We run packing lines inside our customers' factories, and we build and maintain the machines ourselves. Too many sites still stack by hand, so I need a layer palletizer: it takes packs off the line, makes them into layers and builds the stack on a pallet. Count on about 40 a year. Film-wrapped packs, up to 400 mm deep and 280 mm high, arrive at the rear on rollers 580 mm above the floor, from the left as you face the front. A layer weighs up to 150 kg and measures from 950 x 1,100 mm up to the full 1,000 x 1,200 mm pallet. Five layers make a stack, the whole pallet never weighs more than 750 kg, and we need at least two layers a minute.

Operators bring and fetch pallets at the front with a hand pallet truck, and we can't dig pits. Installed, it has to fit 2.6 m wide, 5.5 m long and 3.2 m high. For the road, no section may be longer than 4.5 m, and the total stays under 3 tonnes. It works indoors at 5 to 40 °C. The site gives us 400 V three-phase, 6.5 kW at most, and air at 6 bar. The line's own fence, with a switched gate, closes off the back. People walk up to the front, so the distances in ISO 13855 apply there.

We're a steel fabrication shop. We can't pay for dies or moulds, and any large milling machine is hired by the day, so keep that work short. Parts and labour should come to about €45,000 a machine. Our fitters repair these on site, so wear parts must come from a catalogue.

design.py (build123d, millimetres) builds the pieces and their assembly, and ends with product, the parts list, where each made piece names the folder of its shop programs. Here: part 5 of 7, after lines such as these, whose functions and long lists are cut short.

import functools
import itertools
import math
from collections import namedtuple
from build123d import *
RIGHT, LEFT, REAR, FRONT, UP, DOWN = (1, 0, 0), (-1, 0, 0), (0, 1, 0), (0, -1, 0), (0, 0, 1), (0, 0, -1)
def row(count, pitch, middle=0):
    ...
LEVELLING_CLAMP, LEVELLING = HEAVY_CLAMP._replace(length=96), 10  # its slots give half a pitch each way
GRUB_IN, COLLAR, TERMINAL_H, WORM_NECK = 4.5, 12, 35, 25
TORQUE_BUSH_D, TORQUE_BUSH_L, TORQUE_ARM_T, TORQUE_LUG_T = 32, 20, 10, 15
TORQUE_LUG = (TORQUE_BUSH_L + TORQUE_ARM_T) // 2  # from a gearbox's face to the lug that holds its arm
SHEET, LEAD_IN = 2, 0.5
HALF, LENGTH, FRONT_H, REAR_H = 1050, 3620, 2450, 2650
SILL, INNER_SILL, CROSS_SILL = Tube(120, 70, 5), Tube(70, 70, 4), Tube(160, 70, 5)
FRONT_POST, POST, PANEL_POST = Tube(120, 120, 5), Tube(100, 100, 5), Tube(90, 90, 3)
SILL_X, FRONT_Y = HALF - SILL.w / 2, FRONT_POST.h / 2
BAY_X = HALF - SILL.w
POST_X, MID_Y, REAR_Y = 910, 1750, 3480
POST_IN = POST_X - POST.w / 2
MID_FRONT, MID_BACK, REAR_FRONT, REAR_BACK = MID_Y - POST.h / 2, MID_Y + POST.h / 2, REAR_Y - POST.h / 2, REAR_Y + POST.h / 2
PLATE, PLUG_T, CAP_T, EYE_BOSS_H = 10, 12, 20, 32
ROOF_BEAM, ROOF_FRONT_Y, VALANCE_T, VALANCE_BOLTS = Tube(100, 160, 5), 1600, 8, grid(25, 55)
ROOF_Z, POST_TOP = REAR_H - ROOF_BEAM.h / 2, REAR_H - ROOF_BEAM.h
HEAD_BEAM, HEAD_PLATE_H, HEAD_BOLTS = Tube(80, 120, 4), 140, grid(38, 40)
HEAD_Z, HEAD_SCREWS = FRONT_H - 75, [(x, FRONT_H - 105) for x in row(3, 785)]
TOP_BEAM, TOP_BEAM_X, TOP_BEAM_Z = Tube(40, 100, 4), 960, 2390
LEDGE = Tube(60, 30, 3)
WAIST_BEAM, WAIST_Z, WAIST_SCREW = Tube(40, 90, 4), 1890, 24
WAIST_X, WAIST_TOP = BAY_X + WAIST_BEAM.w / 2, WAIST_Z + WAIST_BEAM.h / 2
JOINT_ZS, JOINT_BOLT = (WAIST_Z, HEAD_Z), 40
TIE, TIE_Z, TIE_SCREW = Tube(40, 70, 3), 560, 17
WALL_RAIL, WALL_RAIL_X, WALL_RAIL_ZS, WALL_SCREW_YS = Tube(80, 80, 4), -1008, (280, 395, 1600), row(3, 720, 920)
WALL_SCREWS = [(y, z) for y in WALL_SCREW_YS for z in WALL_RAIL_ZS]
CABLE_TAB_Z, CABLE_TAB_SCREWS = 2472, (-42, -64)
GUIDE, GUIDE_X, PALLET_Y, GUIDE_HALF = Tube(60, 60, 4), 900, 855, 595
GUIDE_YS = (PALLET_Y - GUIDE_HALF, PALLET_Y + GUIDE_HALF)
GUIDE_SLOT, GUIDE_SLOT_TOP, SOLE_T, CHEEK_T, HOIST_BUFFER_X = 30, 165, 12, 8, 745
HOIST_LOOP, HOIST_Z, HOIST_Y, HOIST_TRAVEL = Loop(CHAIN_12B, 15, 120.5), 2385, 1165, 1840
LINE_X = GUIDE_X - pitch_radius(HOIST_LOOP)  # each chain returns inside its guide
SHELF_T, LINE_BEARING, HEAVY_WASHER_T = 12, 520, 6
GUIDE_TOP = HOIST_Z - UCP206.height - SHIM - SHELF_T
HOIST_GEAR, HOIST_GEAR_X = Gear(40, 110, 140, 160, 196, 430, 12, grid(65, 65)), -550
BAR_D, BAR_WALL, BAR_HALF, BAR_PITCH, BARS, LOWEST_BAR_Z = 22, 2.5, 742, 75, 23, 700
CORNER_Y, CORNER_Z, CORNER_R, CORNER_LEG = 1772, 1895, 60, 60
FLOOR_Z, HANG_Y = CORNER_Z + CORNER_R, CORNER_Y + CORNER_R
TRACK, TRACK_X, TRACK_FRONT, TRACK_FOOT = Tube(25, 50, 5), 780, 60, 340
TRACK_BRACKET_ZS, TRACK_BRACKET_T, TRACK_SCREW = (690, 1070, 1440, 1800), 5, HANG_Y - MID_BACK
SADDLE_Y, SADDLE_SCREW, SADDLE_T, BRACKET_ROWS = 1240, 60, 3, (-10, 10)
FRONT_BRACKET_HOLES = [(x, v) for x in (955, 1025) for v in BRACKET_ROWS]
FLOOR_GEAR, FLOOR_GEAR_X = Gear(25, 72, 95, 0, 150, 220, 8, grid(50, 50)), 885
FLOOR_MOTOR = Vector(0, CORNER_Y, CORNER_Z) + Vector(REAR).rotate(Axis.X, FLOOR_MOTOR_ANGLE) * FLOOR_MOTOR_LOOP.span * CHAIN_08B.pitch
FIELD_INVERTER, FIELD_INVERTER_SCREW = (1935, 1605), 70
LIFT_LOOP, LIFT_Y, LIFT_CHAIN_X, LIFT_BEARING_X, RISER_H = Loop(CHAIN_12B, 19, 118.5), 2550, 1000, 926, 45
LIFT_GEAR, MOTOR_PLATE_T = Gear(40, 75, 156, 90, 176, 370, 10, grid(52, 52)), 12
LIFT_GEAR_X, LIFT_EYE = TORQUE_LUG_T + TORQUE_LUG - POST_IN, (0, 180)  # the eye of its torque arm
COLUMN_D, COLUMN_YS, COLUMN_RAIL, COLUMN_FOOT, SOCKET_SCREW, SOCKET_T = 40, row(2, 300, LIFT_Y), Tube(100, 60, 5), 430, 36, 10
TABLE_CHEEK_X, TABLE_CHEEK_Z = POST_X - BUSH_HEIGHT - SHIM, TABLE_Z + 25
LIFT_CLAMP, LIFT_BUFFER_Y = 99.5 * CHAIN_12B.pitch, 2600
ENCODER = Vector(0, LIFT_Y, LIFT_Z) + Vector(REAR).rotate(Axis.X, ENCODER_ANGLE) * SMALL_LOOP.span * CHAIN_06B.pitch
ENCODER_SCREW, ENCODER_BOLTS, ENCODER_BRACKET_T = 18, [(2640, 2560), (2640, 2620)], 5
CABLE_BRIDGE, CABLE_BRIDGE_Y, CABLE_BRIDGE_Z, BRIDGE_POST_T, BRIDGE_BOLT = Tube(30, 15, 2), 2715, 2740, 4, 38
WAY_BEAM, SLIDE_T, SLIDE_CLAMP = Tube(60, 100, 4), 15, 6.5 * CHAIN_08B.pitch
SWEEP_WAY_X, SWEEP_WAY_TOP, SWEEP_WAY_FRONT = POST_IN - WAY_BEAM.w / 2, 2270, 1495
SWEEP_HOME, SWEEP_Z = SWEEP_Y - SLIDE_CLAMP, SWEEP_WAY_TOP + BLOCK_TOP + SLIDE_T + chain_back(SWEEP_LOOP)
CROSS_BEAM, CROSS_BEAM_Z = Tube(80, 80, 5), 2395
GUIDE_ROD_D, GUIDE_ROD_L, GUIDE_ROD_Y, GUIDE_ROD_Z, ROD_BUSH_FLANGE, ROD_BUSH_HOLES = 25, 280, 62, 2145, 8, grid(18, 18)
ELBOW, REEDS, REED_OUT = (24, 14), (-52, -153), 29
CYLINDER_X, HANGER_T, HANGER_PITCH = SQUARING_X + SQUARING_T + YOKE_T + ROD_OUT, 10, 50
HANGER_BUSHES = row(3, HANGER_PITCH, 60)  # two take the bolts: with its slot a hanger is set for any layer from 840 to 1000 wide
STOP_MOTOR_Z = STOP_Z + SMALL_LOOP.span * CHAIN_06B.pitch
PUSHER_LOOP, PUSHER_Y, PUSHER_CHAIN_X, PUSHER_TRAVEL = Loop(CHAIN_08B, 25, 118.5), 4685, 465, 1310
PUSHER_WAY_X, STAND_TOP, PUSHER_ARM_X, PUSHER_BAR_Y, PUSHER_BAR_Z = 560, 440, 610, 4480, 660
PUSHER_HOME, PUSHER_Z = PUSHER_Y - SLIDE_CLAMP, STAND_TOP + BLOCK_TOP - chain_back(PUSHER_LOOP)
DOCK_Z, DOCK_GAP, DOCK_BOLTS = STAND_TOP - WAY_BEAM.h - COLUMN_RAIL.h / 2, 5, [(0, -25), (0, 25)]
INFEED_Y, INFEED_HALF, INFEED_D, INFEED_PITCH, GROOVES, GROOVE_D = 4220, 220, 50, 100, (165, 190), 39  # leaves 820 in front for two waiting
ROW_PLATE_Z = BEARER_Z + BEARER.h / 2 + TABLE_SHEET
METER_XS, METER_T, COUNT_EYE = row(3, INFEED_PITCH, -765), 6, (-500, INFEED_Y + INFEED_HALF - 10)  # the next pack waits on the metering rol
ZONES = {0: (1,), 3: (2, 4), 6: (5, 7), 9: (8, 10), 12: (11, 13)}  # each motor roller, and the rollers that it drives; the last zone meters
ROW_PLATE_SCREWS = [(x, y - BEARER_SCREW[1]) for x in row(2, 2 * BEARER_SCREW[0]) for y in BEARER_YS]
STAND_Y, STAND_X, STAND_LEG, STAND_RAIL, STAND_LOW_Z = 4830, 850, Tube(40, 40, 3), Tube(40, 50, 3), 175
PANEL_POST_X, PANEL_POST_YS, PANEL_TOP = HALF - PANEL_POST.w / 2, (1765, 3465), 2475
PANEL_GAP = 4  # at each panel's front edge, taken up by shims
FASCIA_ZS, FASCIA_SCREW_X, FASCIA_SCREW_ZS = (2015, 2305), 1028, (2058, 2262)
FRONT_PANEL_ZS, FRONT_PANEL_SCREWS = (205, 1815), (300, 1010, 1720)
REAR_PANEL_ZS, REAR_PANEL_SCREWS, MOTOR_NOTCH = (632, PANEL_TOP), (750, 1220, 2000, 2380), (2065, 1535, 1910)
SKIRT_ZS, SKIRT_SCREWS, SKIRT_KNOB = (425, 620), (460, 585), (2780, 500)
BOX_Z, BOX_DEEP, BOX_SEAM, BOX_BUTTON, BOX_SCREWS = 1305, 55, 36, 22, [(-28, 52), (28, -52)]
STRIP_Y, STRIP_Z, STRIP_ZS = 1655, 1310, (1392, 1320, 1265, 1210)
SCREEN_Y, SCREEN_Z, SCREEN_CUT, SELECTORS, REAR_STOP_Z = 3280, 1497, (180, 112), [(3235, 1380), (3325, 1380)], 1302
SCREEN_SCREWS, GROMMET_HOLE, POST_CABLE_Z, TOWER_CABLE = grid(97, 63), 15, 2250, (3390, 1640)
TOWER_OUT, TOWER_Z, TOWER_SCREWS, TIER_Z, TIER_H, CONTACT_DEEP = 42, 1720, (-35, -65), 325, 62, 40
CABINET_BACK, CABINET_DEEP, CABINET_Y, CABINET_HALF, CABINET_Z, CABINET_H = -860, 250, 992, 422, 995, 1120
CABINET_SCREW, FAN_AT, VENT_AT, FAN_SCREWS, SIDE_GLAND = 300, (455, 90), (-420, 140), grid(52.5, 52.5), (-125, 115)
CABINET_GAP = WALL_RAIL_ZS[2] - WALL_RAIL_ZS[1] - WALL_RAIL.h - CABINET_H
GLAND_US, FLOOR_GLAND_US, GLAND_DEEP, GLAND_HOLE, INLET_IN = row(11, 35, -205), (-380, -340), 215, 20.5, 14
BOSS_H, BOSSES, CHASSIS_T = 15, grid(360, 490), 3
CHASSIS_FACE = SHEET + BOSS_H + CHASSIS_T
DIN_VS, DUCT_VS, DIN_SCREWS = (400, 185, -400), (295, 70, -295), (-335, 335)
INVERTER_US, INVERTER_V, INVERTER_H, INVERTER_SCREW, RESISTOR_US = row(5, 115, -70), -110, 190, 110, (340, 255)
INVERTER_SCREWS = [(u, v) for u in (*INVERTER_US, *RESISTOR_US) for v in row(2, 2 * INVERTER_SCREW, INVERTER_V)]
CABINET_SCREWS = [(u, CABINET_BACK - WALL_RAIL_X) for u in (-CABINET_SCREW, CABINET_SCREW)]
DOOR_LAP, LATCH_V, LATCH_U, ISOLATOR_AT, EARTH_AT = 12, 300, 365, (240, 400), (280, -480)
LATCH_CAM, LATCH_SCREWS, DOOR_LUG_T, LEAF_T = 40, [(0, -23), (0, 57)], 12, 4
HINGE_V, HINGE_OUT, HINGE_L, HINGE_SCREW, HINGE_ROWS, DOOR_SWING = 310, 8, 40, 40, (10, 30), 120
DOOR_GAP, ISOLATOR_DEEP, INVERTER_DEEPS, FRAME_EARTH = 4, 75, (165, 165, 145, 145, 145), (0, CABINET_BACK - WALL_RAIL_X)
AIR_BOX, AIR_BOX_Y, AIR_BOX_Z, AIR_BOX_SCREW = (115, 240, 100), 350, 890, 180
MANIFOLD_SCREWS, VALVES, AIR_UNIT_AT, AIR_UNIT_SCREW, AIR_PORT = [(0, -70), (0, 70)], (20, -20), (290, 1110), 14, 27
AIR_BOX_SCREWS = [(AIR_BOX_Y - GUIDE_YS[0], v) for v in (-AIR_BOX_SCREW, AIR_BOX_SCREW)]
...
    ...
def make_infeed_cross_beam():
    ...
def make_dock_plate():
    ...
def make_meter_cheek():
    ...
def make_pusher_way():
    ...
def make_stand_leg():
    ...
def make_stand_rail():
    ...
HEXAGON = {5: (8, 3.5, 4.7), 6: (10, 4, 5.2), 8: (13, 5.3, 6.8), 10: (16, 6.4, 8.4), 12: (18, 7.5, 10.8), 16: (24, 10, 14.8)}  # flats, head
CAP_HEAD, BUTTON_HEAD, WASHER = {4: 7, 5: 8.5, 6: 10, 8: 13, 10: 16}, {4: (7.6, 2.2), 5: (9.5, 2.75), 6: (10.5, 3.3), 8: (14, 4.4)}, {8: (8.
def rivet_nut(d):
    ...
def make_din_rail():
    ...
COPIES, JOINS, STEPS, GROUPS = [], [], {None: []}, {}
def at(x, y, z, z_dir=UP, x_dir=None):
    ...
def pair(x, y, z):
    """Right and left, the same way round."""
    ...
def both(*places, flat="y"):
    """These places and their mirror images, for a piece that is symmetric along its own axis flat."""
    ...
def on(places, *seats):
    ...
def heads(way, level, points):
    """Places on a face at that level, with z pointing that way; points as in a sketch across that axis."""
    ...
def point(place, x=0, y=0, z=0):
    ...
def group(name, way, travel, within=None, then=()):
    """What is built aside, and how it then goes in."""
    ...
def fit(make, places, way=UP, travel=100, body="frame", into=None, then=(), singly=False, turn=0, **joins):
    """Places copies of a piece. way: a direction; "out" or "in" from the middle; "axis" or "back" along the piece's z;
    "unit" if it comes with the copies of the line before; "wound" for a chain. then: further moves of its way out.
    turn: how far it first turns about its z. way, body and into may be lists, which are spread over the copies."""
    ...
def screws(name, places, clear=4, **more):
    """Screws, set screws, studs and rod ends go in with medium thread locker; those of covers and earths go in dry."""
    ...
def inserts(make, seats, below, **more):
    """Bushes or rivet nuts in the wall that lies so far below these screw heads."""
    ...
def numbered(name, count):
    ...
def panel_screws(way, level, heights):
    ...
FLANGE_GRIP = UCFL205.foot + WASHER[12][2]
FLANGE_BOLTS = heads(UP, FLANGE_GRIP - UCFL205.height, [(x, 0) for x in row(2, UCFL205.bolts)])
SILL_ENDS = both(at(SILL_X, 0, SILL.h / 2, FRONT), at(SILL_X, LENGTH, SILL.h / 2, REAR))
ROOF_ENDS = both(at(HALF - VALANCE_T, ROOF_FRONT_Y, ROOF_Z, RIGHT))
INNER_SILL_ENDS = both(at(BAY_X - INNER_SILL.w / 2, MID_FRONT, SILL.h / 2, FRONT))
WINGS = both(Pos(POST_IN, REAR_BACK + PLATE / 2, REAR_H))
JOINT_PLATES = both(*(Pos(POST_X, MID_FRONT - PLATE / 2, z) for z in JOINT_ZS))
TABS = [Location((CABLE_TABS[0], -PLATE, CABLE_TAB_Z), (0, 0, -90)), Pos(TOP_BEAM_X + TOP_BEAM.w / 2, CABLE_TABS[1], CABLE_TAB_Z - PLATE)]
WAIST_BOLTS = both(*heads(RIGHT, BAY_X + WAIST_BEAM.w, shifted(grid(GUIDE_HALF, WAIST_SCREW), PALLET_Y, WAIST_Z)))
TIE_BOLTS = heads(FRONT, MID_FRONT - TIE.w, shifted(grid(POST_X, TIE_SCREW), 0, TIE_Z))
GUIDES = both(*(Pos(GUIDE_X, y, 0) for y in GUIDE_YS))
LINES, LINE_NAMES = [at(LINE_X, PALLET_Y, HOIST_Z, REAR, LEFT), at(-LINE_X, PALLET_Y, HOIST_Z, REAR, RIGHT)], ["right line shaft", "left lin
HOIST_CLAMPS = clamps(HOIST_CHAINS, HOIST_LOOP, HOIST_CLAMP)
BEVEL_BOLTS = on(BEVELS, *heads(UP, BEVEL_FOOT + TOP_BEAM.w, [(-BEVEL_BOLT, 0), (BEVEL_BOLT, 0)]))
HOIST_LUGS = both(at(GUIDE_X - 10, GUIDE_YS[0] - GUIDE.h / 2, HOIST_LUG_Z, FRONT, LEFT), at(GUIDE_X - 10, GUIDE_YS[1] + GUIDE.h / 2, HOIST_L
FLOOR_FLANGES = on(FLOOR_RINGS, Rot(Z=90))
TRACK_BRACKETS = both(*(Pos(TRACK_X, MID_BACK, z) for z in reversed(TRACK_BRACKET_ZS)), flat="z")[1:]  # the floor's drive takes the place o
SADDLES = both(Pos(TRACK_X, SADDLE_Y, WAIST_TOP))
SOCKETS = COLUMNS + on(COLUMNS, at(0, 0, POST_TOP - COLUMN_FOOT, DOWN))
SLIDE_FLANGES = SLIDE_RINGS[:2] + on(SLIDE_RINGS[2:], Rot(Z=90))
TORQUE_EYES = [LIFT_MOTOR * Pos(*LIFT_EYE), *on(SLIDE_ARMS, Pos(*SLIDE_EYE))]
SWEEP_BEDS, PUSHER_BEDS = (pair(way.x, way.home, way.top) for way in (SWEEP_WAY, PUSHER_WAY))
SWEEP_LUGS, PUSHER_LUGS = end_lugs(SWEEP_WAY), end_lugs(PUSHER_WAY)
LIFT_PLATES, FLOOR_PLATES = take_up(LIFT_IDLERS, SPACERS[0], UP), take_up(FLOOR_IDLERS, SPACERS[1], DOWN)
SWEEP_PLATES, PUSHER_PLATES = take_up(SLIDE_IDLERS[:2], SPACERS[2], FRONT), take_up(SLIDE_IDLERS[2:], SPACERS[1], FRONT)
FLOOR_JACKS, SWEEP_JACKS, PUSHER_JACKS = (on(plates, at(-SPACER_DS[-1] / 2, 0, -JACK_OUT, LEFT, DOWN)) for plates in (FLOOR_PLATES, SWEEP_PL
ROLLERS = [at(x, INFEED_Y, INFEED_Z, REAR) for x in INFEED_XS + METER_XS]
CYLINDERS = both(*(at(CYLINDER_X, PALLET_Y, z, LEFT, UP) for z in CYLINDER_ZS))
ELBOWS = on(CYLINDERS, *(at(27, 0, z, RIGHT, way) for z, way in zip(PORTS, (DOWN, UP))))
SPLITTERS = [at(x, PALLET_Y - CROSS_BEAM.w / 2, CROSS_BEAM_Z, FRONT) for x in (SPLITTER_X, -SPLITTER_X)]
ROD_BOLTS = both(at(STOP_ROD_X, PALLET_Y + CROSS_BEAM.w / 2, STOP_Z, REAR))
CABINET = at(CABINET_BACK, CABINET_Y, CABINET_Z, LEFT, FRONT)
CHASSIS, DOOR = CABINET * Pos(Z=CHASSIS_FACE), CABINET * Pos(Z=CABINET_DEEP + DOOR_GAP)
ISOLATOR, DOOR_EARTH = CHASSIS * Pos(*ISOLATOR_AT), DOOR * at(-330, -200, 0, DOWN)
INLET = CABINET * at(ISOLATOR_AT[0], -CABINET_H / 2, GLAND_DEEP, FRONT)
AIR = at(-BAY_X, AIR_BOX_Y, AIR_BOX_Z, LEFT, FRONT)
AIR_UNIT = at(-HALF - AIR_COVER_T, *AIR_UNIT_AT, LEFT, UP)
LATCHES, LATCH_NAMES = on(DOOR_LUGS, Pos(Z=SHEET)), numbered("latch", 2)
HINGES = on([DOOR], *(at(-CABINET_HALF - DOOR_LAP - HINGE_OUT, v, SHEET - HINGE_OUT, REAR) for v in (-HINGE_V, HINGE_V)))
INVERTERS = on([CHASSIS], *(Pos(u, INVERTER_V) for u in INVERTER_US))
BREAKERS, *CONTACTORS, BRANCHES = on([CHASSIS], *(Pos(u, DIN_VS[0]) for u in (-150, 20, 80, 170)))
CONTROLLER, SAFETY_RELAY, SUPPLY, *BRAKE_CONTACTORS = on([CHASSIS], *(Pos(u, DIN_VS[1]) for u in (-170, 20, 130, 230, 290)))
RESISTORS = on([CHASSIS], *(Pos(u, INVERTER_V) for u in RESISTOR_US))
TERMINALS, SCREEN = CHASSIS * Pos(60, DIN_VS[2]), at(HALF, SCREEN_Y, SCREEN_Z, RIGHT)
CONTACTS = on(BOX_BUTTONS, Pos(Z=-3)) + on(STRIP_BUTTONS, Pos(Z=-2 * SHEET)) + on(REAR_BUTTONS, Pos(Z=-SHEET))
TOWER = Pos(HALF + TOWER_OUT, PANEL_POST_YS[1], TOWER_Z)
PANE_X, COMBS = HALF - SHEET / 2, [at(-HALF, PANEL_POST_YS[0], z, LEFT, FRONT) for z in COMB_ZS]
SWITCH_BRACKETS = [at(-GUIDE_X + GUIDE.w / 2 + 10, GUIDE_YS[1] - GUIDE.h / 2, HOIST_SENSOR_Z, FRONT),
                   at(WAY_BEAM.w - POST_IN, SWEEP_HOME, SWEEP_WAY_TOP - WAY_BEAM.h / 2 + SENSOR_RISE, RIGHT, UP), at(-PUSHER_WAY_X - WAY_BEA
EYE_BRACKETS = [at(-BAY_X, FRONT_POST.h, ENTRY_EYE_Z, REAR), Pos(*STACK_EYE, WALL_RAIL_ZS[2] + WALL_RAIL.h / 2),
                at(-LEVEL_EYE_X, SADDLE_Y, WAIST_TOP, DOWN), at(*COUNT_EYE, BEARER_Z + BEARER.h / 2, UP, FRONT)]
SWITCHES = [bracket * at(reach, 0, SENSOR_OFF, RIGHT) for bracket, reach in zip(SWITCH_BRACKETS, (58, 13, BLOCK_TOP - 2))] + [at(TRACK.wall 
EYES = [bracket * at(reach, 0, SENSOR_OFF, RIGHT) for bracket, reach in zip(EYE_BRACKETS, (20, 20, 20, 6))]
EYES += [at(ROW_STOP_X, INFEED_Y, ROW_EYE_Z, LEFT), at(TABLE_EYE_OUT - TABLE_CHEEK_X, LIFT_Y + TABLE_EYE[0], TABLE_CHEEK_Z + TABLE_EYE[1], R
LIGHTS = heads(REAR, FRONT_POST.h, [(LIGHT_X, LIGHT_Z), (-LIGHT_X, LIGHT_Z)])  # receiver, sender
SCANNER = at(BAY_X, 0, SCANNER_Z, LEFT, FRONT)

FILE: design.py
JUNCTIONS = [*both(at(POST_X, MID_BACK, JUNCTION_Z, REAR, UP)), at(-PUSHER_WAY_X - WAY_BEAM.w / 2, JUNCTION_Y, STAND_TOP - WAY_BEAM.h / 2, LEFT), at(-TABLE_CHEEK_X, LIFT_Y + TABLE_JUNCTION[0], TABLE_CHEEK_Z + TABLE_JUNCTION[1], LEFT, UP)]

# the heads of screws that go into a bush or a rivet nut
HEAD_SEATS = both(*heads(FRONT, -PLATE, shifted(HEAD_BOLTS, SILL_X, HEAD_Z)))
HEAD_BEAM_SEATS = heads(FRONT, -PLATE, HEAD_SCREWS)
JOINT_SEATS = both(*heads(FRONT, MID_FRONT - PLATE, [(POST_X, z + v) for z in JOINT_ZS for v in (-JOINT_BOLT, JOINT_BOLT)]))
BRACKET_SEATS = both(*heads(REAR, FRONT_POST.h + TRACK_BRACKET_T, shifted(FRONT_BRACKET_HOLES, 0, FLOOR_Z)))
SOCKET_GRIP = SOCKET_T + WASHER[8][2]
SOCKET_SEATS = on(SOCKETS, *heads(UP, SOCKET_GRIP, [(0, -SOCKET_SCREW), (0, SOCKET_SCREW)]))
CORNER_SEATS = on(FLOOR_FLANGES, *FLANGE_BOLTS)
SLIDE_SEATS = on(SLIDE_FLANGES, *FLANGE_BOLTS)
HANGER_HOLES = heads(DOWN, CROSS_BEAM_Z - CROSS_BEAM.h / 2, [(CYLINDER_X + u, PALLET_Y) for u in HANGER_BUSHES])
HANGER_SEATS = on(both(*HANGER_HOLES[1:]), Pos(Z=HANGER_T + WASHER[10][2]))
DOCK_SEATS = both(*heads(REAR, REAR_BACK + PLATE, shifted(DOCK_BOLTS, POST_X, DOCK_Z)))
BRIDGE_SEAT = [Pos(-POST_X, CABLE_BRIDGE_Y + BRIDGE_BOLT, REAR_H + BRIDGE_POST_T)]

TORQUE_SEATS = on(TORQUE_EYES, Pos(Z=TORQUE_BUSH_L - TORQUE_LUG + WASHER[12][2]))
LEVELLING_SEATS = on(HOIST_CLAMPS, *heads(UP, LEVELLING_CLAMP.thick + WASHER[8][2], LEVELLING_CLAMP.holes))
AIR_COVER_SEATS = heads(LEFT, -HALF - AIR_COVER_T, shifted(AIR_COVER_SCREWS, *HATCH_AT))
HINGE_SEATS = on(HINGES, *heads(LEFT, HINGE_OUT + DOOR_LAP - LEAF_T, [(HINGE_SCREW, -z) for z in HINGE_ROWS]))
DOOR_SEATS = on(HINGES, *heads(FRONT, -HINGE_OUT - LEAF_T, [(HINGE_SCREW, z) for z in HINGE_ROWS])) + on(LATCHES, *heads(UP, LEAF_T, LATCH_SCREWS))
LOW_BUFFERS = pair(POST_X, LIFT_BUFFER_Y, COLUMN_FOOT)
HIGH_BUFFERS = both(at(SWEEP_WAY_X, LIFT_Y, SWEEP_WAY_TOP - WAY_BEAM.h, DOWN))
ROW_PLATE_SEATS = heads(UP, ROW_PLATE_Z, ROW_PLATE_SCREWS)
FASCIA_SEATS = both(*heads(FRONT, -SHEET, [(FASCIA_SCREW_X, z) for z in FASCIA_SCREW_ZS]))
WALL_SEATS = heads(LEFT, -HALF, WALL_SCREWS)
PANEL_GRIP = SHEET + PANEL_GAP
FRONT_PANEL_SEATS = [panel_screws(REAR, FRONT_POST.h + PANEL_GRIP, FRONT_PANEL_SCREWS), panel_screws(FRONT, PANEL_POST_YS[0] - PANEL_POST.h / 2 - SHEET, FRONT_PANEL_SCREWS)]
REAR_PANEL_SEATS = [both(*panel_screws(REAR, PANEL_POST_YS[0] + PANEL_POST.h / 2 + PANEL_GRIP, REAR_PANEL_SCREWS)),
                    both(*panel_screws(FRONT, PANEL_POST_YS[1] - PANEL_POST.h / 2 - SHEET, REAR_PANEL_SCREWS))]
SKIRT_SEATS = both(*heads(RIGHT, HALF + SHEET, [(y, z) for y in PANEL_POST_YS for z in SKIRT_SCREWS]))
COMB_SEATS = on(COMBS, *heads(UP, 5, COMB_SCREWS))
TOWER_SEATS = on([TOWER], *heads(RIGHT, 3 - TOWER_OUT, [(0, v) for v in TOWER_SCREWS]))
TAB_SEATS = on(TABS, *heads(RIGHT, 3, [(0, v) for v in CABLE_TAB_SCREWS]))
AIR_BOX_SEATS = on([AIR], *heads(UP, SHEET, AIR_BOX_SCREWS))
CABINET_SEATS = on([CABINET], *heads(FRONT, CABINET_H / 2 - SHEET, CABINET_SCREWS), *heads(REAR, SHEET - CABINET_H / 2, [*CABINET_SCREWS, FRAME_EARTH]))
DIN_SEATS = on([CHASSIS], *heads(UP, 1, [(u, v) for u in DIN_SCREWS for v in DIN_VS + DUCT_VS]))
INVERTER_SEATS = on([CHASSIS], *heads(UP, 4, INVERTER_SCREWS))
SADDLE_SEATS = on(SADDLES, *heads(UP, SADDLE_T, [(WAIST_X - TRACK_X, y) for y in row(2, SADDLE_SCREW)]))

# what is built aside
CARRIAGE = dict(body="carriage", into=group("carriage", DOWN, 600, then=[(FRONT, 1700)]))
FROM_THE_BAY = dict(body="carriage", then=[(DOWN, 450), (FRONT, 80), ("in", 200)], singly=True)
TABLE = dict(body="table", into=group("table", LEFT, 2300))
FLOOR_GROUP = group("bar floor", FRONT, 2100)
GUIDE_GROUPS = [group(name, way, 100) for name, way in zip(numbered("guide", 4), (LEFT, LEFT, RIGHT, RIGHT))]
TIE_GROUP, TRACK_TIE_GROUP, FOOT_GROUPS = group("tie bar", RIGHT, 2100), group("track tie", FRONT, 100, FLOOR_GROUP), [group(name, DOWN, 520) for name in numbered("foot", 2)]
CURTAIN = group("curtain", UP, 100, FLOOR_GROUP)
TRACKS = [group("right track", RIGHT, 100, FLOOR_GROUP), group("left track", LEFT, 100, FLOOR_GROUP)]
TRANSFER, CORNER_SHAFT = group("transfer plate", UP, 100, FLOOR_GROUP), dict(body="floor shaft", into=group("corner shaft", DOWN, 100, FLOOR_GROUP))
HOIST_GROUP, CROSS_BEAM_GROUP = group("hoist drive", UP, 450), group("cross beam", UP, 200)
BEVEL_GROUPS = [group(name, way, 80, HOIST_GROUP) for name, way in zip(numbered("bevel box", 2), (RIGHT, LEFT))]
INFEED, BRIDGE_GROUP, COVER_GROUP = group("infeed frame", REAR, 550), group("cable bridge", UP, 200), group("air cover", LEFT, 100)
LINE_GROUPS, LINE = [group(name, FRONT, 1500) for name in LINE_NAMES], dict(body=LINE_NAMES)
LIFT_GROUP, COLUMN_GROUPS = group("lift drive", UP, 350), [group(name, way, 250) for name, way in zip(numbered("column", 4), (RIGHT, RIGHT, LEFT, LEFT))]
SLIDE_GROUPS = [group("sweep drive", FRONT, 200, then=[(UP, 500)]), group("pusher drive", DOWN, 200)]
SLIDE_SHAFTS = dict(body=["sweep shaft", "pusher shaft"], into=SLIDE_GROUPS)
SWEEP_HEAD, PUSHER_HEAD = dict(body="sweep", into=group("sweep", FRONT, 430, then=[(UP, 700)])), dict(body="pusher", into=group("pusher", UP, 300))
SIDE_PLATES = dict(body=["right plate", "left plate"], into=[group("right plate", LEFT, GUIDE_ROD_L), group("left plate", RIGHT, GUIDE_ROD_L)])
STOP_GROUP = group("front stop", FRONT, 950)
STOP, STOP_FACE = dict(body="stop", into=STOP_GROUP), dict(body="stop", into=group("stop plate", REAR, 60, STOP_GROUP))
HEAD, CABINET_GROUP, BOX_GROUP = group("head beam", FRONT, 250), group("cabinet", LEFT, 350), group("button box", FRONT, 100)
CHASSIS_GROUP, GUARD, SKIRTS = group("chassis", LEFT, 300), group("chain guard", FRONT, 80), [group("right skirt", RIGHT, 50), group("left skirt", LEFT, 50)]
ON_RAIL = dict(way=FRONT, travel=700, into=CHASSIS_GROUP, clamp=[make_din_rail])  # slid on from the rail's end; they also clip on and off from the front
SENSOR_GROUPS = [group(f"sensor {k + 1}", tuple(Plane(place).z_dir), 20) for k, place in enumerate(SWITCH_BRACKETS + EYE_BRACKETS)]
ON_DOOR, AIR_GROUP = dict(body="cabinet door", into=group("door", LEFT, 150)), group("air box", LEFT, 200)


# ======== Motion
def first_of(body):
    return next(copy for copy in COPIES if copy.body == body)


def slide(name, body, way, low, high):
    return {"name": name, "type": "slide", "on": "frame", "moves": body, "at": point(first_of(body).place), "axis": list(way), "range": [low, high]}


def wheel(body):
    place = first_of(body).place
    return {"name": body, "type": "hinge", "on": "frame", "moves": body, "at": point(place), "axis": [abs(round(v)) for v in Plane(place).z_dir]}


def chained(follower, driver, chain):
    """Two wheels of one size on a chain or belt."""
    body = {copy.name: copy.body for copy in COPIES}
    return {"follows": body[follower], "drive": body[driver], "ratio": 1, "between": [follower, driver], "belt": chain}


def pulled(shaft, axis, loop, hand, sprocket, clamp, chain):
    """A slide that is clamped to a chain: the sprocket turns once for as many pitches as it has teeth."""
    return {"follows": shaft, "drive": axis, "ratio": round(hand * 360 / (loop.teeth * loop.chain.pitch), 4), "between": [sprocket, clamp], "belt": chain}


def link_bends(points):
    turns = link_angles(points)
    return [b - a for a, b in zip([0, *turns], turns)]


def floor_run(start, end, seconds):
    """The floor runs round its corner: each link bends as the track leads it."""
    count, steps = round(4 * abs(end - start) / BAR_PITCH), []
    for k in range(1, count + 1):
        travel = start + (end - start) * k / count
        bends = zip(link_bends(bars_from(LEAD_BAR_Y - CORNER_Y - travel)), link_bends(BAR_POINTS))
        steps.append({"move": {"floor": travel, **{f"link {n + 1}": round(now - drawn, 4) for n, (now, drawn) in enumerate(bends)}}, "seconds": seconds / count, "steady": True})
    return steps


# ======== Cables and air tubes, mostly
def cable(d, *corners, finish="black rubber", body="frame"):
    """Straight runs from corner to corner, with bends of a little over three diameters."""
    points = [Vector(*corner) for corner in corners]
    runs = [(b - a).normalized() for a, b in zip(points, points[1:])]
    way = [(points[0], runs[0])]
    for corner, before, after in zip(points[1:], runs, runs[1:]):
        reach = 3.3 * d * math.tan(math.radians(before.get_angle(after)) / 2)
        way += [(corner - before * reach, before), (corner + after * reach, after)]
    return {"d": d, "finish": finish, "through": [[body, [round(v, 2) for v in p], [round(v, 4) for v in run]] for p, run in [*way, (points[-1], runs[-1])]]}


def route(start, *moves):
    """Corners from a start: each move names the coordinates that change, as in ("x", 10) or ("yz", 20, 30)."""
    corners = [tuple(start)]
    for axes, *values in moves:
        corners.append(tuple({**dict(zip("xyz", corners[-1])), **dict(zip(axes, values))}.values()))
    return corners


def wire(d, start, end, *moves, **more):
    return cable(d, *route(start, *moves), end, **more)


def jumper(d, start, end, x, **more):
    """Between two terminals that face along x."""
    return wire(d, start, end, ("x", x), ("yz", *end[1:]), **more)


def to_gland(k, start, aside=0):
    """From a terminal on top of a unit in the cabinet to below the k-th roof gland."""
    return route(start, ("z", start[2] + 50), ("xyz", RISER_X, CABINET_Y - GLAND_US[k] + aside, CABINET_TOP - 90))


def to_comb(k):
    return ("z", CABINET_TOP + 80 + 14 * k), ("y", LANES[k])


def up_the_post(k, start, *moves):
    """From a terminal in the cabinet through the k-th roof gland to its way in the combs."""
    *inside, gland = to_gland(k, start)
    return [*inside, *route(gland, *to_comb(k), *moves)]


def limit_lead(plug, u, aside, *moves):
    """From a sensor over the cabinet down through the last roof gland to the safety relay."""
    inside = to_gland(-1, point(SAFETY_RELAY, u, 50, 75), aside)
    return cable(4, *route(plug, *moves, ("x", RISER_X), ("y", inside[-1][1])), *reversed(inside))


def through_inverters(start, v, x):
    """A lead that is looped from one inverter's face to the next."""
    ends = [start, *(point(place, u, v, deep) for place, deep in zip(INVERTERS, INVERTER_DEEPS) for u in (-25, 25))]
    return [jumper(4, a, b, x, **WIRING) for a, b in zip(ends[::2], ends[1::2])]


def door_earth():
    """Up beside the hinges, where it twists as the door swings."""
    lead = wire(4, point(TERMINALS, -119, 0, 50), DOOR_STUD, ("x", -1060), ("y", CABINET_Y + CABINET_HALF - 20), ("z", CABINET_Z), ("y", DOOR_STUD[1]), ("z", DOOR_STUD[2]), **EARTH)
    for place in lead["through"][5:]:
        place[0] = ON_DOOR["body"]
    return lead


def reed_lead(side, k):
    """From a sensor on the upper cylinder, under the ledge and down the middle post to the box on that side."""
    start, end = point(CYLINDERS[1 if side > 0 else 3], -REED_OUT, 0, REEDS[k]), point(JUNCTIONS[side < 0], 30 + 6 * k, -35 * side, 60)
    return wire(3, start, end, ("z", GUIDE_ROD_Z + 6 * k), ("x", side * (984 - 5 * k)), ("z", 2307), ("y", 1670 + 5 * k), ("z", 1750), ("x", 845 * side), ("z", end[2]), ("y", end[1]))


def under_the_frame(k, start, *moves):
    """From a terminal in the cabinet through the k-th floor gland, round the foot of the middle post and along the sill."""
    y, x = CABINET_Y - FLOOR_GLAND_US[k], -POST_IN + 14 + 12 * k
    return route(start, ("z", start[2] - 45), ("xy", RISER_X, y), ("z", 300 - 12 * k), ("y", 1600 - 12 * k), ("z", 210), ("xyz", x, MID_FRONT - 60, SILL.h + 5), ("y", MID_BACK + 60), ("xy", x - 50, MID_BACK + 160), ("y", REAR_FRONT - 130), *moves)


def table_hose():
    """Up through one hole of its holder and down through the other; from there it hangs in a loop that is long enough for the table's whole run."""
    hose = cable(HOSE_D, *route(point(LEFT_BOX, 46, 0, HOSE_YS[0] - MID_BACK), ("z", HOSE_TOP), ("y", HOSE_YS[1]), ("z", JUNCTION_Z - 100)), finish="black plastic")
    loop = [("frame", -145, -210, DOWN), ("frame", -250, -105, REAR), ("table", -145, 0, UP), ("table", -46, 0, UP)]
    hose["through"] += [[body, point(TABLE_BOX, u, v, POST_X - TABLE_CHEEK_X), list(way)] for body, u, v, way in loop]
    return hose


def air_line(k):
    """Up behind the left guide and along the cross beam to a splitter: each side has its own valve and two lines."""
    y, x, top = AIR_BOX_Y - 42 + 10 * k, point(SPLITTERS[k // 2], 16 if k % 2 else -16)[0], CROSS_BEAM_Z + SPLITTER[1] / 2
    return cable(8, *route((-BAY_X - 64, y, AIR_BOX_Z + VALVES[k // 2]), ("x", -1040), ("z", 1200), ("xz", -WAIST_X, 1330), ("z", 1700), ("xz", -1000, 1800), ("z", 2476 + 9 * k),
                           ("y", PALLET_Y - (CROSS_BEAM.w + SPLITTER[2]) / 2), ("x", x - 150), ("xz", x, 2570), ("z", top)), finish="black plastic")


def air_branch(k):
    """From a splitter to the k-th elbow."""
    side, mouth = 1 if k < 4 else -1, point(ELBOWS[k], ELBOW[0] - 10, 0, ELBOW[1])
    start = point(SPLITTERS[k // 4], side * SPLITTER_PORTS[(1, 2, 0, 3)[k % 4]], 0, 10)
    return wire(8, start, mouth, ("y", PALLET_Y - 100), ("z", mouth[2]), ("y", PALLET_Y), finish="black plastic")


CABINET_TOP, RISER_X, LANES = CABINET_Z + CABINET_H / 2, CABINET_BACK - GLAND_DEEP, row(COMB_WAYS, -COMB_PITCH, PANEL_POST_YS[0])
INVERTER_TOPS = [point(place, 0, INVERTER_H / 2, 125) for place in INVERTERS]
CONTACT_BACKS, PLUGS = [point(place, z=-CONTACT_DEEP) for place in CONTACTS], [point(place, z=-SENSOR_L) for place in SWITCHES + EYES]
RIGHT_BOX, LEFT_BOX, INFEED_BOX, TABLE_BOX = JUNCTIONS
ROLLER_LEADS = [point(ROLLERS[k], 0, 7, 2.5 - INFEED_HALF) for k in ZONES]
AIR_OUTLET, DOOR_STUD = point(AIR_UNIT, 0, -20, AIR_PORT), point(DOOR_EARTH, z=BOSS_H + BUTTON_HEAD[6][1])
WIRING, EARTH = dict(finish="grey plastic"), dict(finish="green plastic")

MAINS_CABLES = [
    wire(13, point(INLET, z=-INLET_IN), point(ISOLATOR, 0, -12, ISOLATOR_DEEP), ("z", point(ISOLATOR, 0, -12)[2])),
    wire(10, point(ISOLATOR, 0, 35, 35), point(BREAKERS, 80, 42.5, 35), ("z", 1500), ("y", point(BREAKERS, 80)[1]), **WIRING),
    jumper(6, point(BREAKERS, 63, 0, 75), point(CONTACTORS[0], 0, 12, 100), -1010, **WIRING),
    jumper(6, point(CONTACTORS[0], 0, -12, 100), point(CONTACTORS[1], 0, 12, 100), -1010, **WIRING),
    jumper(6, point(CONTACTORS[1], 0, -12, 100), point(INVERTERS[0], 0, 80, INVERTER_DEEPS[0]), -1095, **WIRING),
    *(wire(6, point(a, 20, -INVERTER_H / 2, 90), point(b, -20, -INVERTER_H / 2, 90), ("z", 760), ("y", point(b, -20)[1]), **WIRING) for a, b in (INVERTERS[:2], INVERTERS[2:4], INVERTERS[3:])),
    jumper(5, point(CONTACTORS[1], 15, -12, 100), point(BREAKERS, 27, 0, 75), -1040, **WIRING),
    jumper(5, point(BREAKERS, 9, 0, 75), point(INVERTERS[2], 0, 80, INVERTER_DEEPS[2]), -1085, **WIRING),
    *(wire(6, point(a, -20, -INVERTER_H / 2, 52), point(b, 20, -INVERTER_H / 2, 52), ("z", z), ("y", point(b, 20)[1]), **WIRING) for a, b, z in zip(INVERTERS, RESISTORS, (735, 745))),
    jumper(4, point(BREAKERS, 45, 0, 75), point(BRAKE_CONTACTORS[0], 0, 12, 100), -1050, **WIRING),
    jumper(4, point(BRAKE_CONTACTORS[0], 0, -12, 100), point(BRAKE_CONTACTORS[1], 0, 12, 100), -1010, **WIRING),
    *through_inverters(point(BRAKE_CONTACTORS[1], 0, -12, 100), -10, -1090),
    jumper(5, point(BREAKERS, 99, 0, 75), point(SUPPLY, 0, 20, 120), -1030, **WIRING),
    jumper(4, point(TERMINALS, 144, 0, 50), point(CHASSIS, *EARTH_AT, 3.3), -960, **EARTH),
    wire(4, point(TERMINALS, 131, -27.5, 25), point(INLET, -8, 0, -INLET_IN), ("z", 500), ("xy", *point(INLET, -8)[:2]), **EARTH),
    wire(4, point(TERMINALS, -56, -27.5, 25), point(CABINET_SEATS[-1], z=HEXAGON[8][1]), ("z", 480), ("xy", *point(CABINET_SEATS[-1])[:2]), **EARTH),
    door_earth()]
MOTOR_CABLES = [
    cable(12, *up_the_post(0, INVERTER_TOPS[1], ("z", 2720), ("x", -POST_X), ("yz", 1920, REAR_H + 6), ("y", 2000), ("x", LIFT_GEAR_X + 188), ("y", 2265))),
    cable(10, *up_the_post(1, INVERTER_TOPS[2], ("z", 2705), ("x", -880), ("yz", 2100, REAR_H + 5), ("y", 3305), ("x", -520), ("z", SWEEP_Z + 84))),
    cable(12, *up_the_post(7, INVERTER_TOPS[0], ("z", 2470), ("y", 1325), ("x", -800), ("xz", -650, 2505), ("x", HOIST_GEAR_X + 183))),
    cable(8, *up_the_post(8, INVERTER_TOPS[3], ("z", 2455), ("y", 1620), ("xyz", -TOP_BEAM_X - 5, 1450, 2445), ("y", 220), ("xyz", -880, 100, 2462), ("xy", -800, 12), ("x", -480), ("xyz", -200, 107, STOP_MOTOR_Z - 20), ("x", -89))),
    cable(10, *under_the_frame(0, point(INVERTERS[4], 20, -INVERTER_H / 2, 125), ("xyz", -820, REAR_FRONT - 40, 200), ("y", REAR_BACK + PLATE + 6), ("z", 305), ("x", 168), ("yz", 4240, PUSHER_Z - 50), ("y", PUSHER_Y - 221))),
    cable(12, *route(point(BREAKERS, -90, 0, 75), ("x", RISER_X), *to_comb(4), ("z", 2690), ("x", -980), ("xyz", -840, 1620, REAR_H + 6), ("x", 1000), ("y", 2110), ("z", 1580), ("y", FIELD_INVERTER[0] + 100))),
    cable(10, *route((1025, FIELD_INVERTER[0] + 100, 1640), ("y", 2080), ("z", FLOOR_MOTOR.Z), ("y", FLOOR_MOTOR.Y + FLOOR_GEAR.motor / 2 + TERMINAL_H)))]
CONTROL_CABLES = [
    jumper(6, point(SUPPLY, 30, -20, 120), point(BRANCHES, 10, -25, 120), -1025, **WIRING),
    jumper(4, point(BRANCHES, -10, 0, 120), point(CONTROLLER, 80, -15, 80), -1060, **WIRING),
    jumper(4, point(BRANCHES, -10, -25, 120), point(SAFETY_RELAY, 30, 20, 115), -1020, **WIRING),
    jumper(6, point(BRANCHES, 10, 0, 120), point(TERMINALS, -94, 0, 50), -1105, **WIRING),  # the motor rollers
    *through_inverters(point(CONTROLLER, -30, -15, 80), -40, -1062),  # the bus
    *through_inverters(point(SAFETY_RELAY, -30, -20, 115), -70, -1070),  # safe torque off, both channels
    *(jumper(4, point(SAFETY_RELAY, u, -20, 115), point(place, -15, -18, 100), -1030, **WIRING) for u, place in zip((15, 30), BRAKE_CONTACTORS)),
    jumper(6, point(SAFETY_RELAY, -10, -20, 115), point(TERMINALS, -44, 0, 50), -1080, **WIRING),  # the dump valve, and the gate of the line's fence
    jumper(4, point(CONTROLLER, 80, 15, 80), point(SAFETY_RELAY, 0, 0, 115), -1012, **WIRING),
    *(jumper(4, point(SAFETY_RELAY, u, 20, 115), point(place, -15, -18, 100), -1020, **WIRING) for u, place in zip((-10, 10), CONTACTORS)),
    wire(4, point(BRANCHES, 0, -65, 75), point(CABINET, CABINET_HALF - 20, FAN_AT[0] - 60, CHASSIS_FACE + 75), ("z", 1262), ("y", CABINET_Y - CABINET_HALF + 20), **WIRING),
    wire(6, point(CONTROLLER, -80, -15, 80), point(TERMINALS, -144, 0, 50), ("x", -1070), ("yz", *point(TERMINALS, -144)[1:]), **WIRING),
    cable(8, *route(point(TERMINALS, 106, 0, 50), ("x", CABINET_BACK - SIDE_GLAND[1]), ("yz", 720, CABINET_Z + SIDE_GLAND[0]), ("y", AIR_BOX_Y + 55))),
    cable(7, *up_the_post(2, point(CONTROLLER, -90, 27.5, 70), ("z", 2685), ("x", -890), ("yz", 2200, REAR_H + 4), ("y", CABLE_BRIDGE_Y - 50), ("z", 2765), ("xyz", -780, CABLE_BRIDGE_Y, CABLE_BRIDGE_Z + CABLE_BRIDGE.h + 3.5), ("x", 1150), ("y", ENCODER.Y), ("z", ENCODER.Z + 21))),
    cable(10, *up_the_post(3, point(CONTROLLER, -70, 27.5, 70), ("z", 2700), ("x", -1000), ("z", 2580), ("yz", 1870, 2480), ("z", JUNCTION_Z), ("x", -POST_X - 35))),
    cable(10, *up_the_post(5, point(SAFETY_RELAY, -10, 50, 75), ("z", 2675), ("x", -990), ("xyz", -850, 1605, REAR_H + 5), ("x", 1015), ("y", 2125), ("z", JUNCTION_Z + 25), ("xy", POST_X, 2000), ("y", MID_BACK + JUNCTION_DEEP))),
    cable(10, *up_the_post(6, point(CONTROLLER, 20, 27.5, 70), ("z", 2662), ("x", -1000), ("xyz", -860, 1590, REAR_H + 5), ("x", 1028), ("y", 2140), ("z", JUNCTION_Z - 25), ("xy", POST_X, 2000), ("y", MID_BACK + JUNCTION_DEEP))),
    *(cable(6, *route(point(RIGHT_BOX, 46, 10, deep), ("z", FIELD_INVERTER[1] - 58))) for deep in (65, 90)),  # the field inverter's bus, and its safe torque off
    cable(8, *up_the_post(9, point(SAFETY_RELAY, 10, 50, 75), ("z", 2445), ("y", 1640), ("xy", 5 - TOP_BEAM_X, 1470), ("y", 230), ("xyz", -870, 110, FRONT_H + 4), ("xy", -790, 24), ("x", 800),
                          ("xy", 860, 110), ("z", 2320), ("yz", FRONT_Y, POST_CABLE_Z), ("x", SILL_X), ("z", BOX_Z + BOX_BUTTON)), CONTACT_BACKS[0]),
    wire(2, point(CONTACTS[0], 15, 0, -30), point(CONTACTS[1], 15, 0, -30), ("x", SILL_X + 24), ("z", BOX_Z - BOX_BUTTON), **WIRING),
    cable(10, *under_the_frame(1, point(TERMINALS, -130, -27.5, 25), ("xyz", -640, REAR_FRONT - 60, 375), ("y", JUNCTION_Y - 46))),
    wire(7, point(RIGHT_BOX, STRIP_ZS[3] - JUNCTION_Z, -35, 70), CONTACT_BACKS[5], ("x", 835), ("y", STRIP_Y), **WIRING),
    *(jumper(3, point(a, 0, -10, -CONTACT_DEEP), point(b, 0, 10, -CONTACT_DEEP), 995, **WIRING) for a, b in [*zip(CONTACTS[2:5], CONTACTS[3:6]), *zip(CONTACTS[7:], CONTACTS[6:8])]),
    wire(8, point(RIGHT_BOX, 30, 35, 70), point(SCREEN, 0.5 - SCREEN_CUT[0] / 2, -17, -25), ("x", 1043), ("z", SCREEN_Z - 17), ("y", 3050), ("xy", HALF - 25, 3130), **WIRING),
    jumper(5, point(SCREEN, 45, -35, -CONTACT_DEEP), CONTACT_BACKS[8], 985, **WIRING),
    wire(5, point(RIGHT_BOX, 30, 35, 50), point(TOWER, z=-22), ("x", 1043), ("z", SCREEN_Z), ("y", 3160), ("z", TOWER_CABLE[1]), ("xy", 1010, 3300), ("y", TOWER_CABLE[0]), ("x", HALF + TOWER_OUT), ("y", PANEL_POST_YS[1]), **WIRING),
    wire(4, (-BAY_X - 30, *DUMP_LEAD), point(AIR_UNIT, -25, 29, AIR_PORT), ("x", AIR_OUTLET[0]), ("y", DUMP_LEAD[0] + 30), ("z", 990), ("y", AIR_UNIT_AT[0] + 29)),
    table_hose()]
SENSOR_CABLES = [
    limit_lead(PLUGS[0], 35, -3),
    limit_lead(PLUGS[6], 25, 3, ("x", -922), ("z", 1826)),
    *(reed_lead(side, k) for side in (1, -1) for k in range(len(REEDS))),
    wire(6, point(SCANNER, -40, -55, 30), point(RIGHT_BOX, -20, -35, 40), ("y", 160), ("x", 990), ("yz", 260, SILL.h + 4), ("y", 1690), ("z", 1150), ("x", 845), ("z", JUNCTION_Z - 20), ("y", MID_BACK + 40), **WIRING),
    cable(4, *route(PLUGS[1], ("z", 2140), ("xy", -450, REAR_BACK - 8), ("z", SWEEP_Z + 50), ("y", 3330), ("x", -502))),
    cable(4, *route(PLUGS[2], ("z", 370), ("y", JUNCTION_Y + 46))),
    wire(4, PLUGS[3], point(LEFT_BOX, -46, 20, HANG_Y - MID_BACK), ("x", 20 - POST_X)),
    cable(4, *route(PLUGS[4], ("x", -1015), ("z", 1700), ("xy", -WAIST_X, 185), ("z", 1180), ("x", -1040), ("y", AIR_BOX_Y + 5), ("z", 945), ("x", -BAY_X - 30))),
    cable(4, *route(PLUGS[5], ("x", -1044), ("z", 1710), ("x", -WAIST_X), ("z", 1165), ("x", -1040), ("z", 945), ("x", -BAY_X - 30))),
    *(wire(5, point(light, 0, 5 - LIGHT_L / 2, 30), point(box, 10, -35 * side, 40), ("y", 360), ("z", 1842), ("y", 1600), ("z", JUNCTION_Z + 10), ("x", 845 * side), ("y", MID_BACK + 40), **WIRING)
      for side, light, box in zip((1, -1), LIGHTS, JUNCTIONS)),
    cable(4, *route(PLUGS[8], ("x", 596), ("z", 510), ("x", 400), ("z", 320), ("x", -670), ("z", 355))),
    cable(4, *route(PLUGS[9], ("x", -963), ("y", LIFT_Y + TABLE_JUNCTION[0] + 35)), body="table"),
    cable(4, *route(PLUGS[7], ("y", 4520), ("z", 520), ("x", -410), ("z", 320), ("x", -685), ("y", JUNCTION_Y + 20), ("z", 355))),
    *(cable(4, *route(lead, ("z", 505 + 5 * k), ("x", 6 * k - 405), ("z", 320 - 6 * k), ("x", -620 - 10 * k), ("y", JUNCTION_Y), ("z", 355))) for k, lead in enumerate(ROLLER_LEADS[:-1])),
    wire(4, ROLLER_LEADS[-1], point(INFEED_BOX, z=JUNCTION_DEEP), ("z", 500), ("y", JUNCTION_Y), ("z", point(INFEED_BOX)[2]))]
AIR_TUBES = [
    cable(8, *route(AIR_OUTLET, ("y", AIR_UNIT_AT[0] - 75), ("z", AIR_FEED[1]), ("y", AIR_FEED[0]), ("x", -BAY_X - 30)), finish="black plastic"),
    *map(air_line, range(4)), *map(air_branch, range(len(ELBOWS)))]


if __name__ == "__main__":
    FRONT_POSTS, POSTS, SILLS = [make_right_front_post, make_left_front_post], [make_middle_post, make_rear_post], [make_sill, make_inner_sill]
    assembly = Compound(children=[
        *fit(make_sill, pair(SILL_X, 0, SILL.h / 2)),  # Sill
        *fit(make_inner_sill, pair(BAY_X - INNER_SILL.w / 2, MID_FRONT, SILL.h / 2), weld=[make_sill]),  # Inner sill
        *fit(make_cross_sill, [Pos(0, y, SILL.h / 2) for y in (MID_FRONT + CROSS_SILL.w / 2, LENGTH - CROSS_SILL.w / 2)], weld=[make_inner_sill]),  # Cross sill
        *fit(make_sill_plug, SILL_ENDS, "axis", 30, weld=[make_sill]),  # Sill plug
        *fit(make_inner_sill_plug, INNER_SILL_ENDS, "axis", 30, weld=[make_inner_sill]),  # Inner sill plug
        *fit(make_right_front_post, Pos(SILL_X, FRONT_Y), weld=SILLS),  # Right front post
        *fit(make_left_front_post, Pos(-SILL_X, FRONT_Y), weld=SILLS),  # Left front post
        *fit(make_post_cap, pair(SILL_X, FRONT_Y, FRONT_H), weld=FRONT_POSTS),  # Post cap
        *inserts(make_middle_bush, HEAD_SEATS, PLATE, weld=FRONT_POSTS),  # Middle bush

        *inserts(make_small_bush, BRACKET_SEATS, TRACK_BRACKET_T, weld=FRONT_POSTS),  # Small bush
        *inserts(rivet_nut(8), FASCIA_SEATS, SHEET, crimp=FRONT_POSTS),  # Rivet nut M8
        *fit(make_middle_post, pair(POST_X, MID_Y, 0), weld=SILLS),  # Middle post
        *fit(make_rear_post, pair(POST_X, REAR_Y, 0), weld=SILLS),  # Rear post
        *inserts(make_middle_bush, JOINT_SEATS, PLATE, weld=POSTS),  # Middle bush
        *inserts(make_small_bush, TIE_BOLTS, TIE.w, weld=POSTS),  # Small bush
        *inserts(make_large_bush, CORNER_SEATS + SLIDE_SEATS[:4], FLANGE_GRIP, weld=POSTS),  # Large bush
        *fit(make_column_rail, pair(POST_X, 0, COLUMN_FOOT - COLUMN_RAIL.h / 2), weld=POSTS),  # Column rail
        *inserts(make_small_bush, SOCKET_SEATS[:8], SOCKET_GRIP, weld=[make_column_rail]),  # Small bush
        *inserts(make_large_bush, LOW_BUFFERS, 0, weld=[make_column_rail]),  # Large bush
        *fit(make_take_up_plate, LIFT_PLATES, "out", weld=[make_column_rail]),  # Take up plate
        *inserts(make_large_bush, DOCK_SEATS, PLATE, weld=POSTS),  # Large bush
        *fit(make_sweep_way, pair(SWEEP_WAY_X, 0, SWEEP_WAY_TOP - WAY_BEAM.h / 2), "in", weld=POSTS),  # Sweep way
        *inserts(make_large_bush, HIGH_BUFFERS, 0, weld=[make_sweep_way]),  # Large bush
        *fit(make_sweep_bed, SWEEP_BEDS, weld=[make_sweep_way]),  # Sweep bed
        *fit(make_long_take_up_plate, SWEEP_PLATES, "in", weld=POSTS),  # Long take up plate
        *fit(make_jack_lug, SWEEP_JACKS, "in", weld=[make_long_take_up_plate]),  # Jack lug
        *fit(make_floor_motor_plate, Pos(FLOOR_GEAR_X, 0), REAR, weld=POSTS),  # Floor motor plate
        *fit(make_track_bracket, TRACK_BRACKETS, REAR, weld=POSTS),  # Track bracket
        *fit(make_hose_holder, Pos(-POST_X, 0, HOSE_Z), REAR, weld=POSTS),  # Hose holder
        *fit(make_roof_side_beam, pair(POST_X, 0, ROOF_Z), weld=POSTS),  # Roof side beam
        *inserts(make_small_bush, SOCKET_SEATS[8:], SOCKET_GRIP, weld=[make_roof_side_beam]),  # Small bush
        *fit(make_roof_rear_beam, Pos(0, REAR_Y, ROOF_Z), UP, 200, weld=[make_roof_side_beam]),  # Roof rear beam
        *fit(make_roof_front_beam, Pos(0, ROOF_FRONT_Y, ROOF_Z), FRONT, weld=[make_roof_side_beam]),  # Roof front beam
        *fit(make_roof_plug, ROOF_ENDS, "axis", 30, weld=[make_roof_front_beam]),  # Roof plug
        *fit(make_wing_plate, WINGS, REAR, weld=[make_rear_post, make_roof_side_beam]),  # Wing plate
        *fit(make_eye_boss, pair(POST_X, REAR_Y, REAR_H), weld=[make_roof_side_beam]),  # Eye boss
        *fit(make_bearing_riser, pair(LIFT_BEARING_X, LIFT_Y, REAR_H), weld=[make_roof_side_beam]),  # Bearing riser
        *fit(make_lift_motor_plate, TORQUE_EYES[0], RIGHT, weld=[make_roof_side_beam]),  # Lift motor plate
        *fit(make_sweep_motor_plate, TORQUE_EYES[1], FRONT, weld=[make_roof_rear_beam]),  # Sweep motor plate
        *fit(make_middle_panel_post, pair(PANEL_POST_X, PANEL_POST_YS[0], 0), "out", 150, weld=[make_sill, make_middle_post]),  # Middle panel post
        *fit(make_rear_panel_post, pair(PANEL_POST_X, PANEL_POST_YS[1], 0), "out", 150, weld=[make_sill, make_rear_post]),  # Rear panel post
        *inserts(rivet_nut(6), FRONT_PANEL_SEATS[1] + REAR_PANEL_SEATS[1] + SKIRT_SEATS, SHEET, crimp=[make_middle_panel_post, make_rear_panel_post]),  # Rivet nut M6
        *inserts(rivet_nut(6), REAR_PANEL_SEATS[0], PANEL_GRIP, crimp=[make_middle_panel_post]),  # Rivet nut M6
        *inserts(rivet_nut(6), COMB_SEATS, 5, crimp=[make_middle_panel_post]),  # Rivet nut M6
        *inserts(rivet_nut(6), TOWER_SEATS, 3, crimp=[make_rear_panel_post]),  # Rivet nut M6
        *fit(make_valance, pair(HALF - VALANCE_T / 2, 0, 0), "out", weld=[make_wing_plate]),  # Valance
        *screws("ISO4017 M12x20", on(ROOF_ENDS, *heads(UP, VALANCE_T, VALANCE_BOLTS))),  # Bolt M12x20
        *inserts(rivet_nut(8), BRIDGE_SEAT, BRIDGE_POST_T, crimp=[make_roof_side_beam]),  # Rivet nut M8
        *fit(make_cable_bridge, Pos(0, CABLE_BRIDGE_Y, CABLE_BRIDGE_Z + CABLE_BRIDGE.h / 2), into=BRIDGE_GROUP),  # Cable bridge
        *fit(make_encoder_bracket, Pos(HALF, 0), DOWN, into=BRIDGE_GROUP, weld=[make_cable_bridge]),  # Encoder bracket
        *fit(make_bridge_post, Pos(-POST_X, CABLE_BRIDGE_Y, REAR_H), DOWN, into=BRIDGE_GROUP, weld=[make_cable_bridge]),  # Bridge post
        *screws("ISO4017 M8x16", heads(RIGHT, HALF + ENCODER_BRACKET_T, ENCODER_BOLTS)),  # Bolt M8x16
        *screws("ISO4017 M8x20", BRIDGE_SEAT),  # Bolt M8x20
        *fit(make_joint_plate, JOINT_PLATES, "out", 200),  # Joint plate
        *screws("ISO4017 M10x25", JOINT_SEATS),  # Bolt M10x25
        *fit(make_waist_beam, pair(WAIST_X, 0, WAIST_Z), "out", 150, weld=[*FRONT_POSTS, make_joint_plate]),  # Waist beam
        *inserts(rivet_nut(8), SADDLE_SEATS, SADDLE_T, crimp=[make_waist_beam]),  # Rivet nut M8
        *fit(make_short_sleeve, WAIST_BOLTS, "axis", 45, weld=[make_waist_beam]),  # Short sleeve
        *fit(make_ledge, pair(TOP_BEAM_X, 0, TOP_BEAM_Z - (TOP_BEAM.h + LEDGE.h) / 2), "out", 150, weld=[*FRONT_POSTS, make_joint_plate]),  # Ledge
        *fit(make_top_beam, pair(TOP_BEAM_X, 0, TOP_BEAM_Z), "out", 150, weld=[*FRONT_POSTS, make_joint_plate, make_ledge]),  # Top beam
        *inserts(rivet_nut(6), TAB_SEATS[2:], 3, crimp=[make_top_beam]),  # Rivet nut M6
        *fit(make_wide_sleeve, BEVEL_BOLTS, "axis", 45, weld=[make_top_beam]),  # Wide sleeve
        *fit(make_cross_beam, Pos(0, PALLET_Y, CROSS_BEAM_Z), into=CROSS_BEAM_GROUP, weld=[make_top_beam]),  # Cross beam
        *fit(make_hoist_motor_plate, Pos(HOIST_GEAR_X - MOTOR_PLATE_T, HOIST_Y, HOIST_Z), LEFT, 400, into=CROSS_BEAM_GROUP, weld=[make_cross_beam]),  # Hoist motor plate
        *inserts(make_middle_bush, both(*HANGER_HOLES), 0, weld=[make_cross_beam]),  # Middle bush
        *fit(make_long_sleeve, ROD_BOLTS, "axis", 85, weld=[make_cross_beam]),  # Long sleeve
        *fit(make_wall_rail, [Pos(WALL_RAIL_X, 0, z) for z in WALL_RAIL_ZS], LEFT, weld=[make_left_front_post, make_middle_panel_post]),  # Wall rail
        *inserts(rivet_nut(6), WALL_SEATS, SHEET, crimp=[make_wall_rail]),  # Rivet nut M6
        *inserts(rivet_nut(8), CABINET_SEATS[:2], SHEET + CABINET_GAP, crimp=[make_wall_rail]),  # Rivet nut M8
        *inserts(rivet_nut(8), CABINET_SEATS[2:], SHEET, crimp=[make_wall_rail]),  # Rivet nut M8
        *fit(make_guide_sole, GUIDES, "in", weld=[make_sill]),  # Guide sole
        *fit(make_hoist_guide, GUIDES, into=GUIDE_GROUPS, weld=[make_guide_sole, make_sill]),  # Hoist guide
        *inserts(make_small_bush, WAIST_BOLTS, WAIST_BEAM.w, into=GUIDE_GROUPS, weld=[make_hoist_guide]),  # Small bush
        *inserts(rivet_nut(6), AIR_BOX_SEATS, SHEET, crimp=[make_hoist_guide]),  # Rivet nut M6
        *screws("ISO4017 M8x50", WAIST_BOLTS),  # Bolt M8x50
        *fit(make_guide_cheek, both(*(Pos(LINE_X, y + v, 0) for v in row(2, GUIDE.h + CHEEK_T) for y in GUIDE_YS)), "in", 250, weld=[make_guide_sole, make_hoist_guide]),  # Guide cheek
        *fit(make_bearing_shelf, both(*(Location((LINE_X, y, GUIDE_TOP + SHELF_T / 2), (turn, 0, 0)) for y, turn in zip(GUIDE_YS, (0, 180))), flat="z"), weld=[make_hoist_guide, make_ledge]),  # Bearing shelf
        *fit(make_stop_lug, HOIST_LUGS + SWEEP_LUGS, "axis", 25, weld=[make_hoist_guide, make_sweep_way]),  # Stop lug
        *fit(make_infeed_cross_beam, Pos(0, REAR_Y, DOCK_Z), into=INFEED),  # Infeed cross beam
        *fit(make_dock_plate, both(Pos(POST_X, REAR_BACK + PLATE / 2, DOCK_Z)), REAR, into=INFEED, weld=[make_infeed_cross_beam]),  # Dock plate
        *fit(make_pusher_way, pair(PUSHER_WAY_X, 0, STAND_TOP - WAY_BEAM.h / 2), into=INFEED, weld=[make_infeed_cross_beam]),  # Pusher way
        *inserts(make_large_bush, SLIDE_SEATS[4:], FLANGE_GRIP, into=INFEED, weld=[make_pusher_way]),  # Large bush
        *fit(make_take_up_plate, PUSHER_PLATES, "in", into=INFEED, weld=[make_pusher_way]),  # Take up plate
        *fit(make_jack_lug, PUSHER_JACKS, "in", into=INFEED, weld=[make_take_up_plate]),  # Jack lug
        *fit(make_pusher_bed, PUSHER_BEDS, into=INFEED, weld=[make_pusher_way]),  # Pusher bed
        *fit(make_stop_lug, PUSHER_LUGS, "axis", 25, into=INFEED, weld=[make_pusher_way]),  # Stop lug
        *fit(make_meter_cheek, [Pos(Y=y) for y in row(2, 2 * INFEED_HALF + METER_T, INFEED_Y)], LEFT, into=INFEED, weld=[make_pusher_way]),  # Meter cheek
        *fit(make_stand_rail, Pos(0, STAND_Y, STAND_TOP - STAND_RAIL.h / 2), REAR, into=INFEED, weld=[make_pusher_way]),  # Stand rail
        *fit(make_stand_leg, pair(STAND_X, STAND_Y, 0), "out", into=INFEED, weld=[make_stand_rail]),  # Stand leg
        *fit(make_stand_rail, Pos(0, STAND_Y, STAND_LOW_Z), REAR, into=INFEED, weld=[make_stand_leg]),  # Stand rail
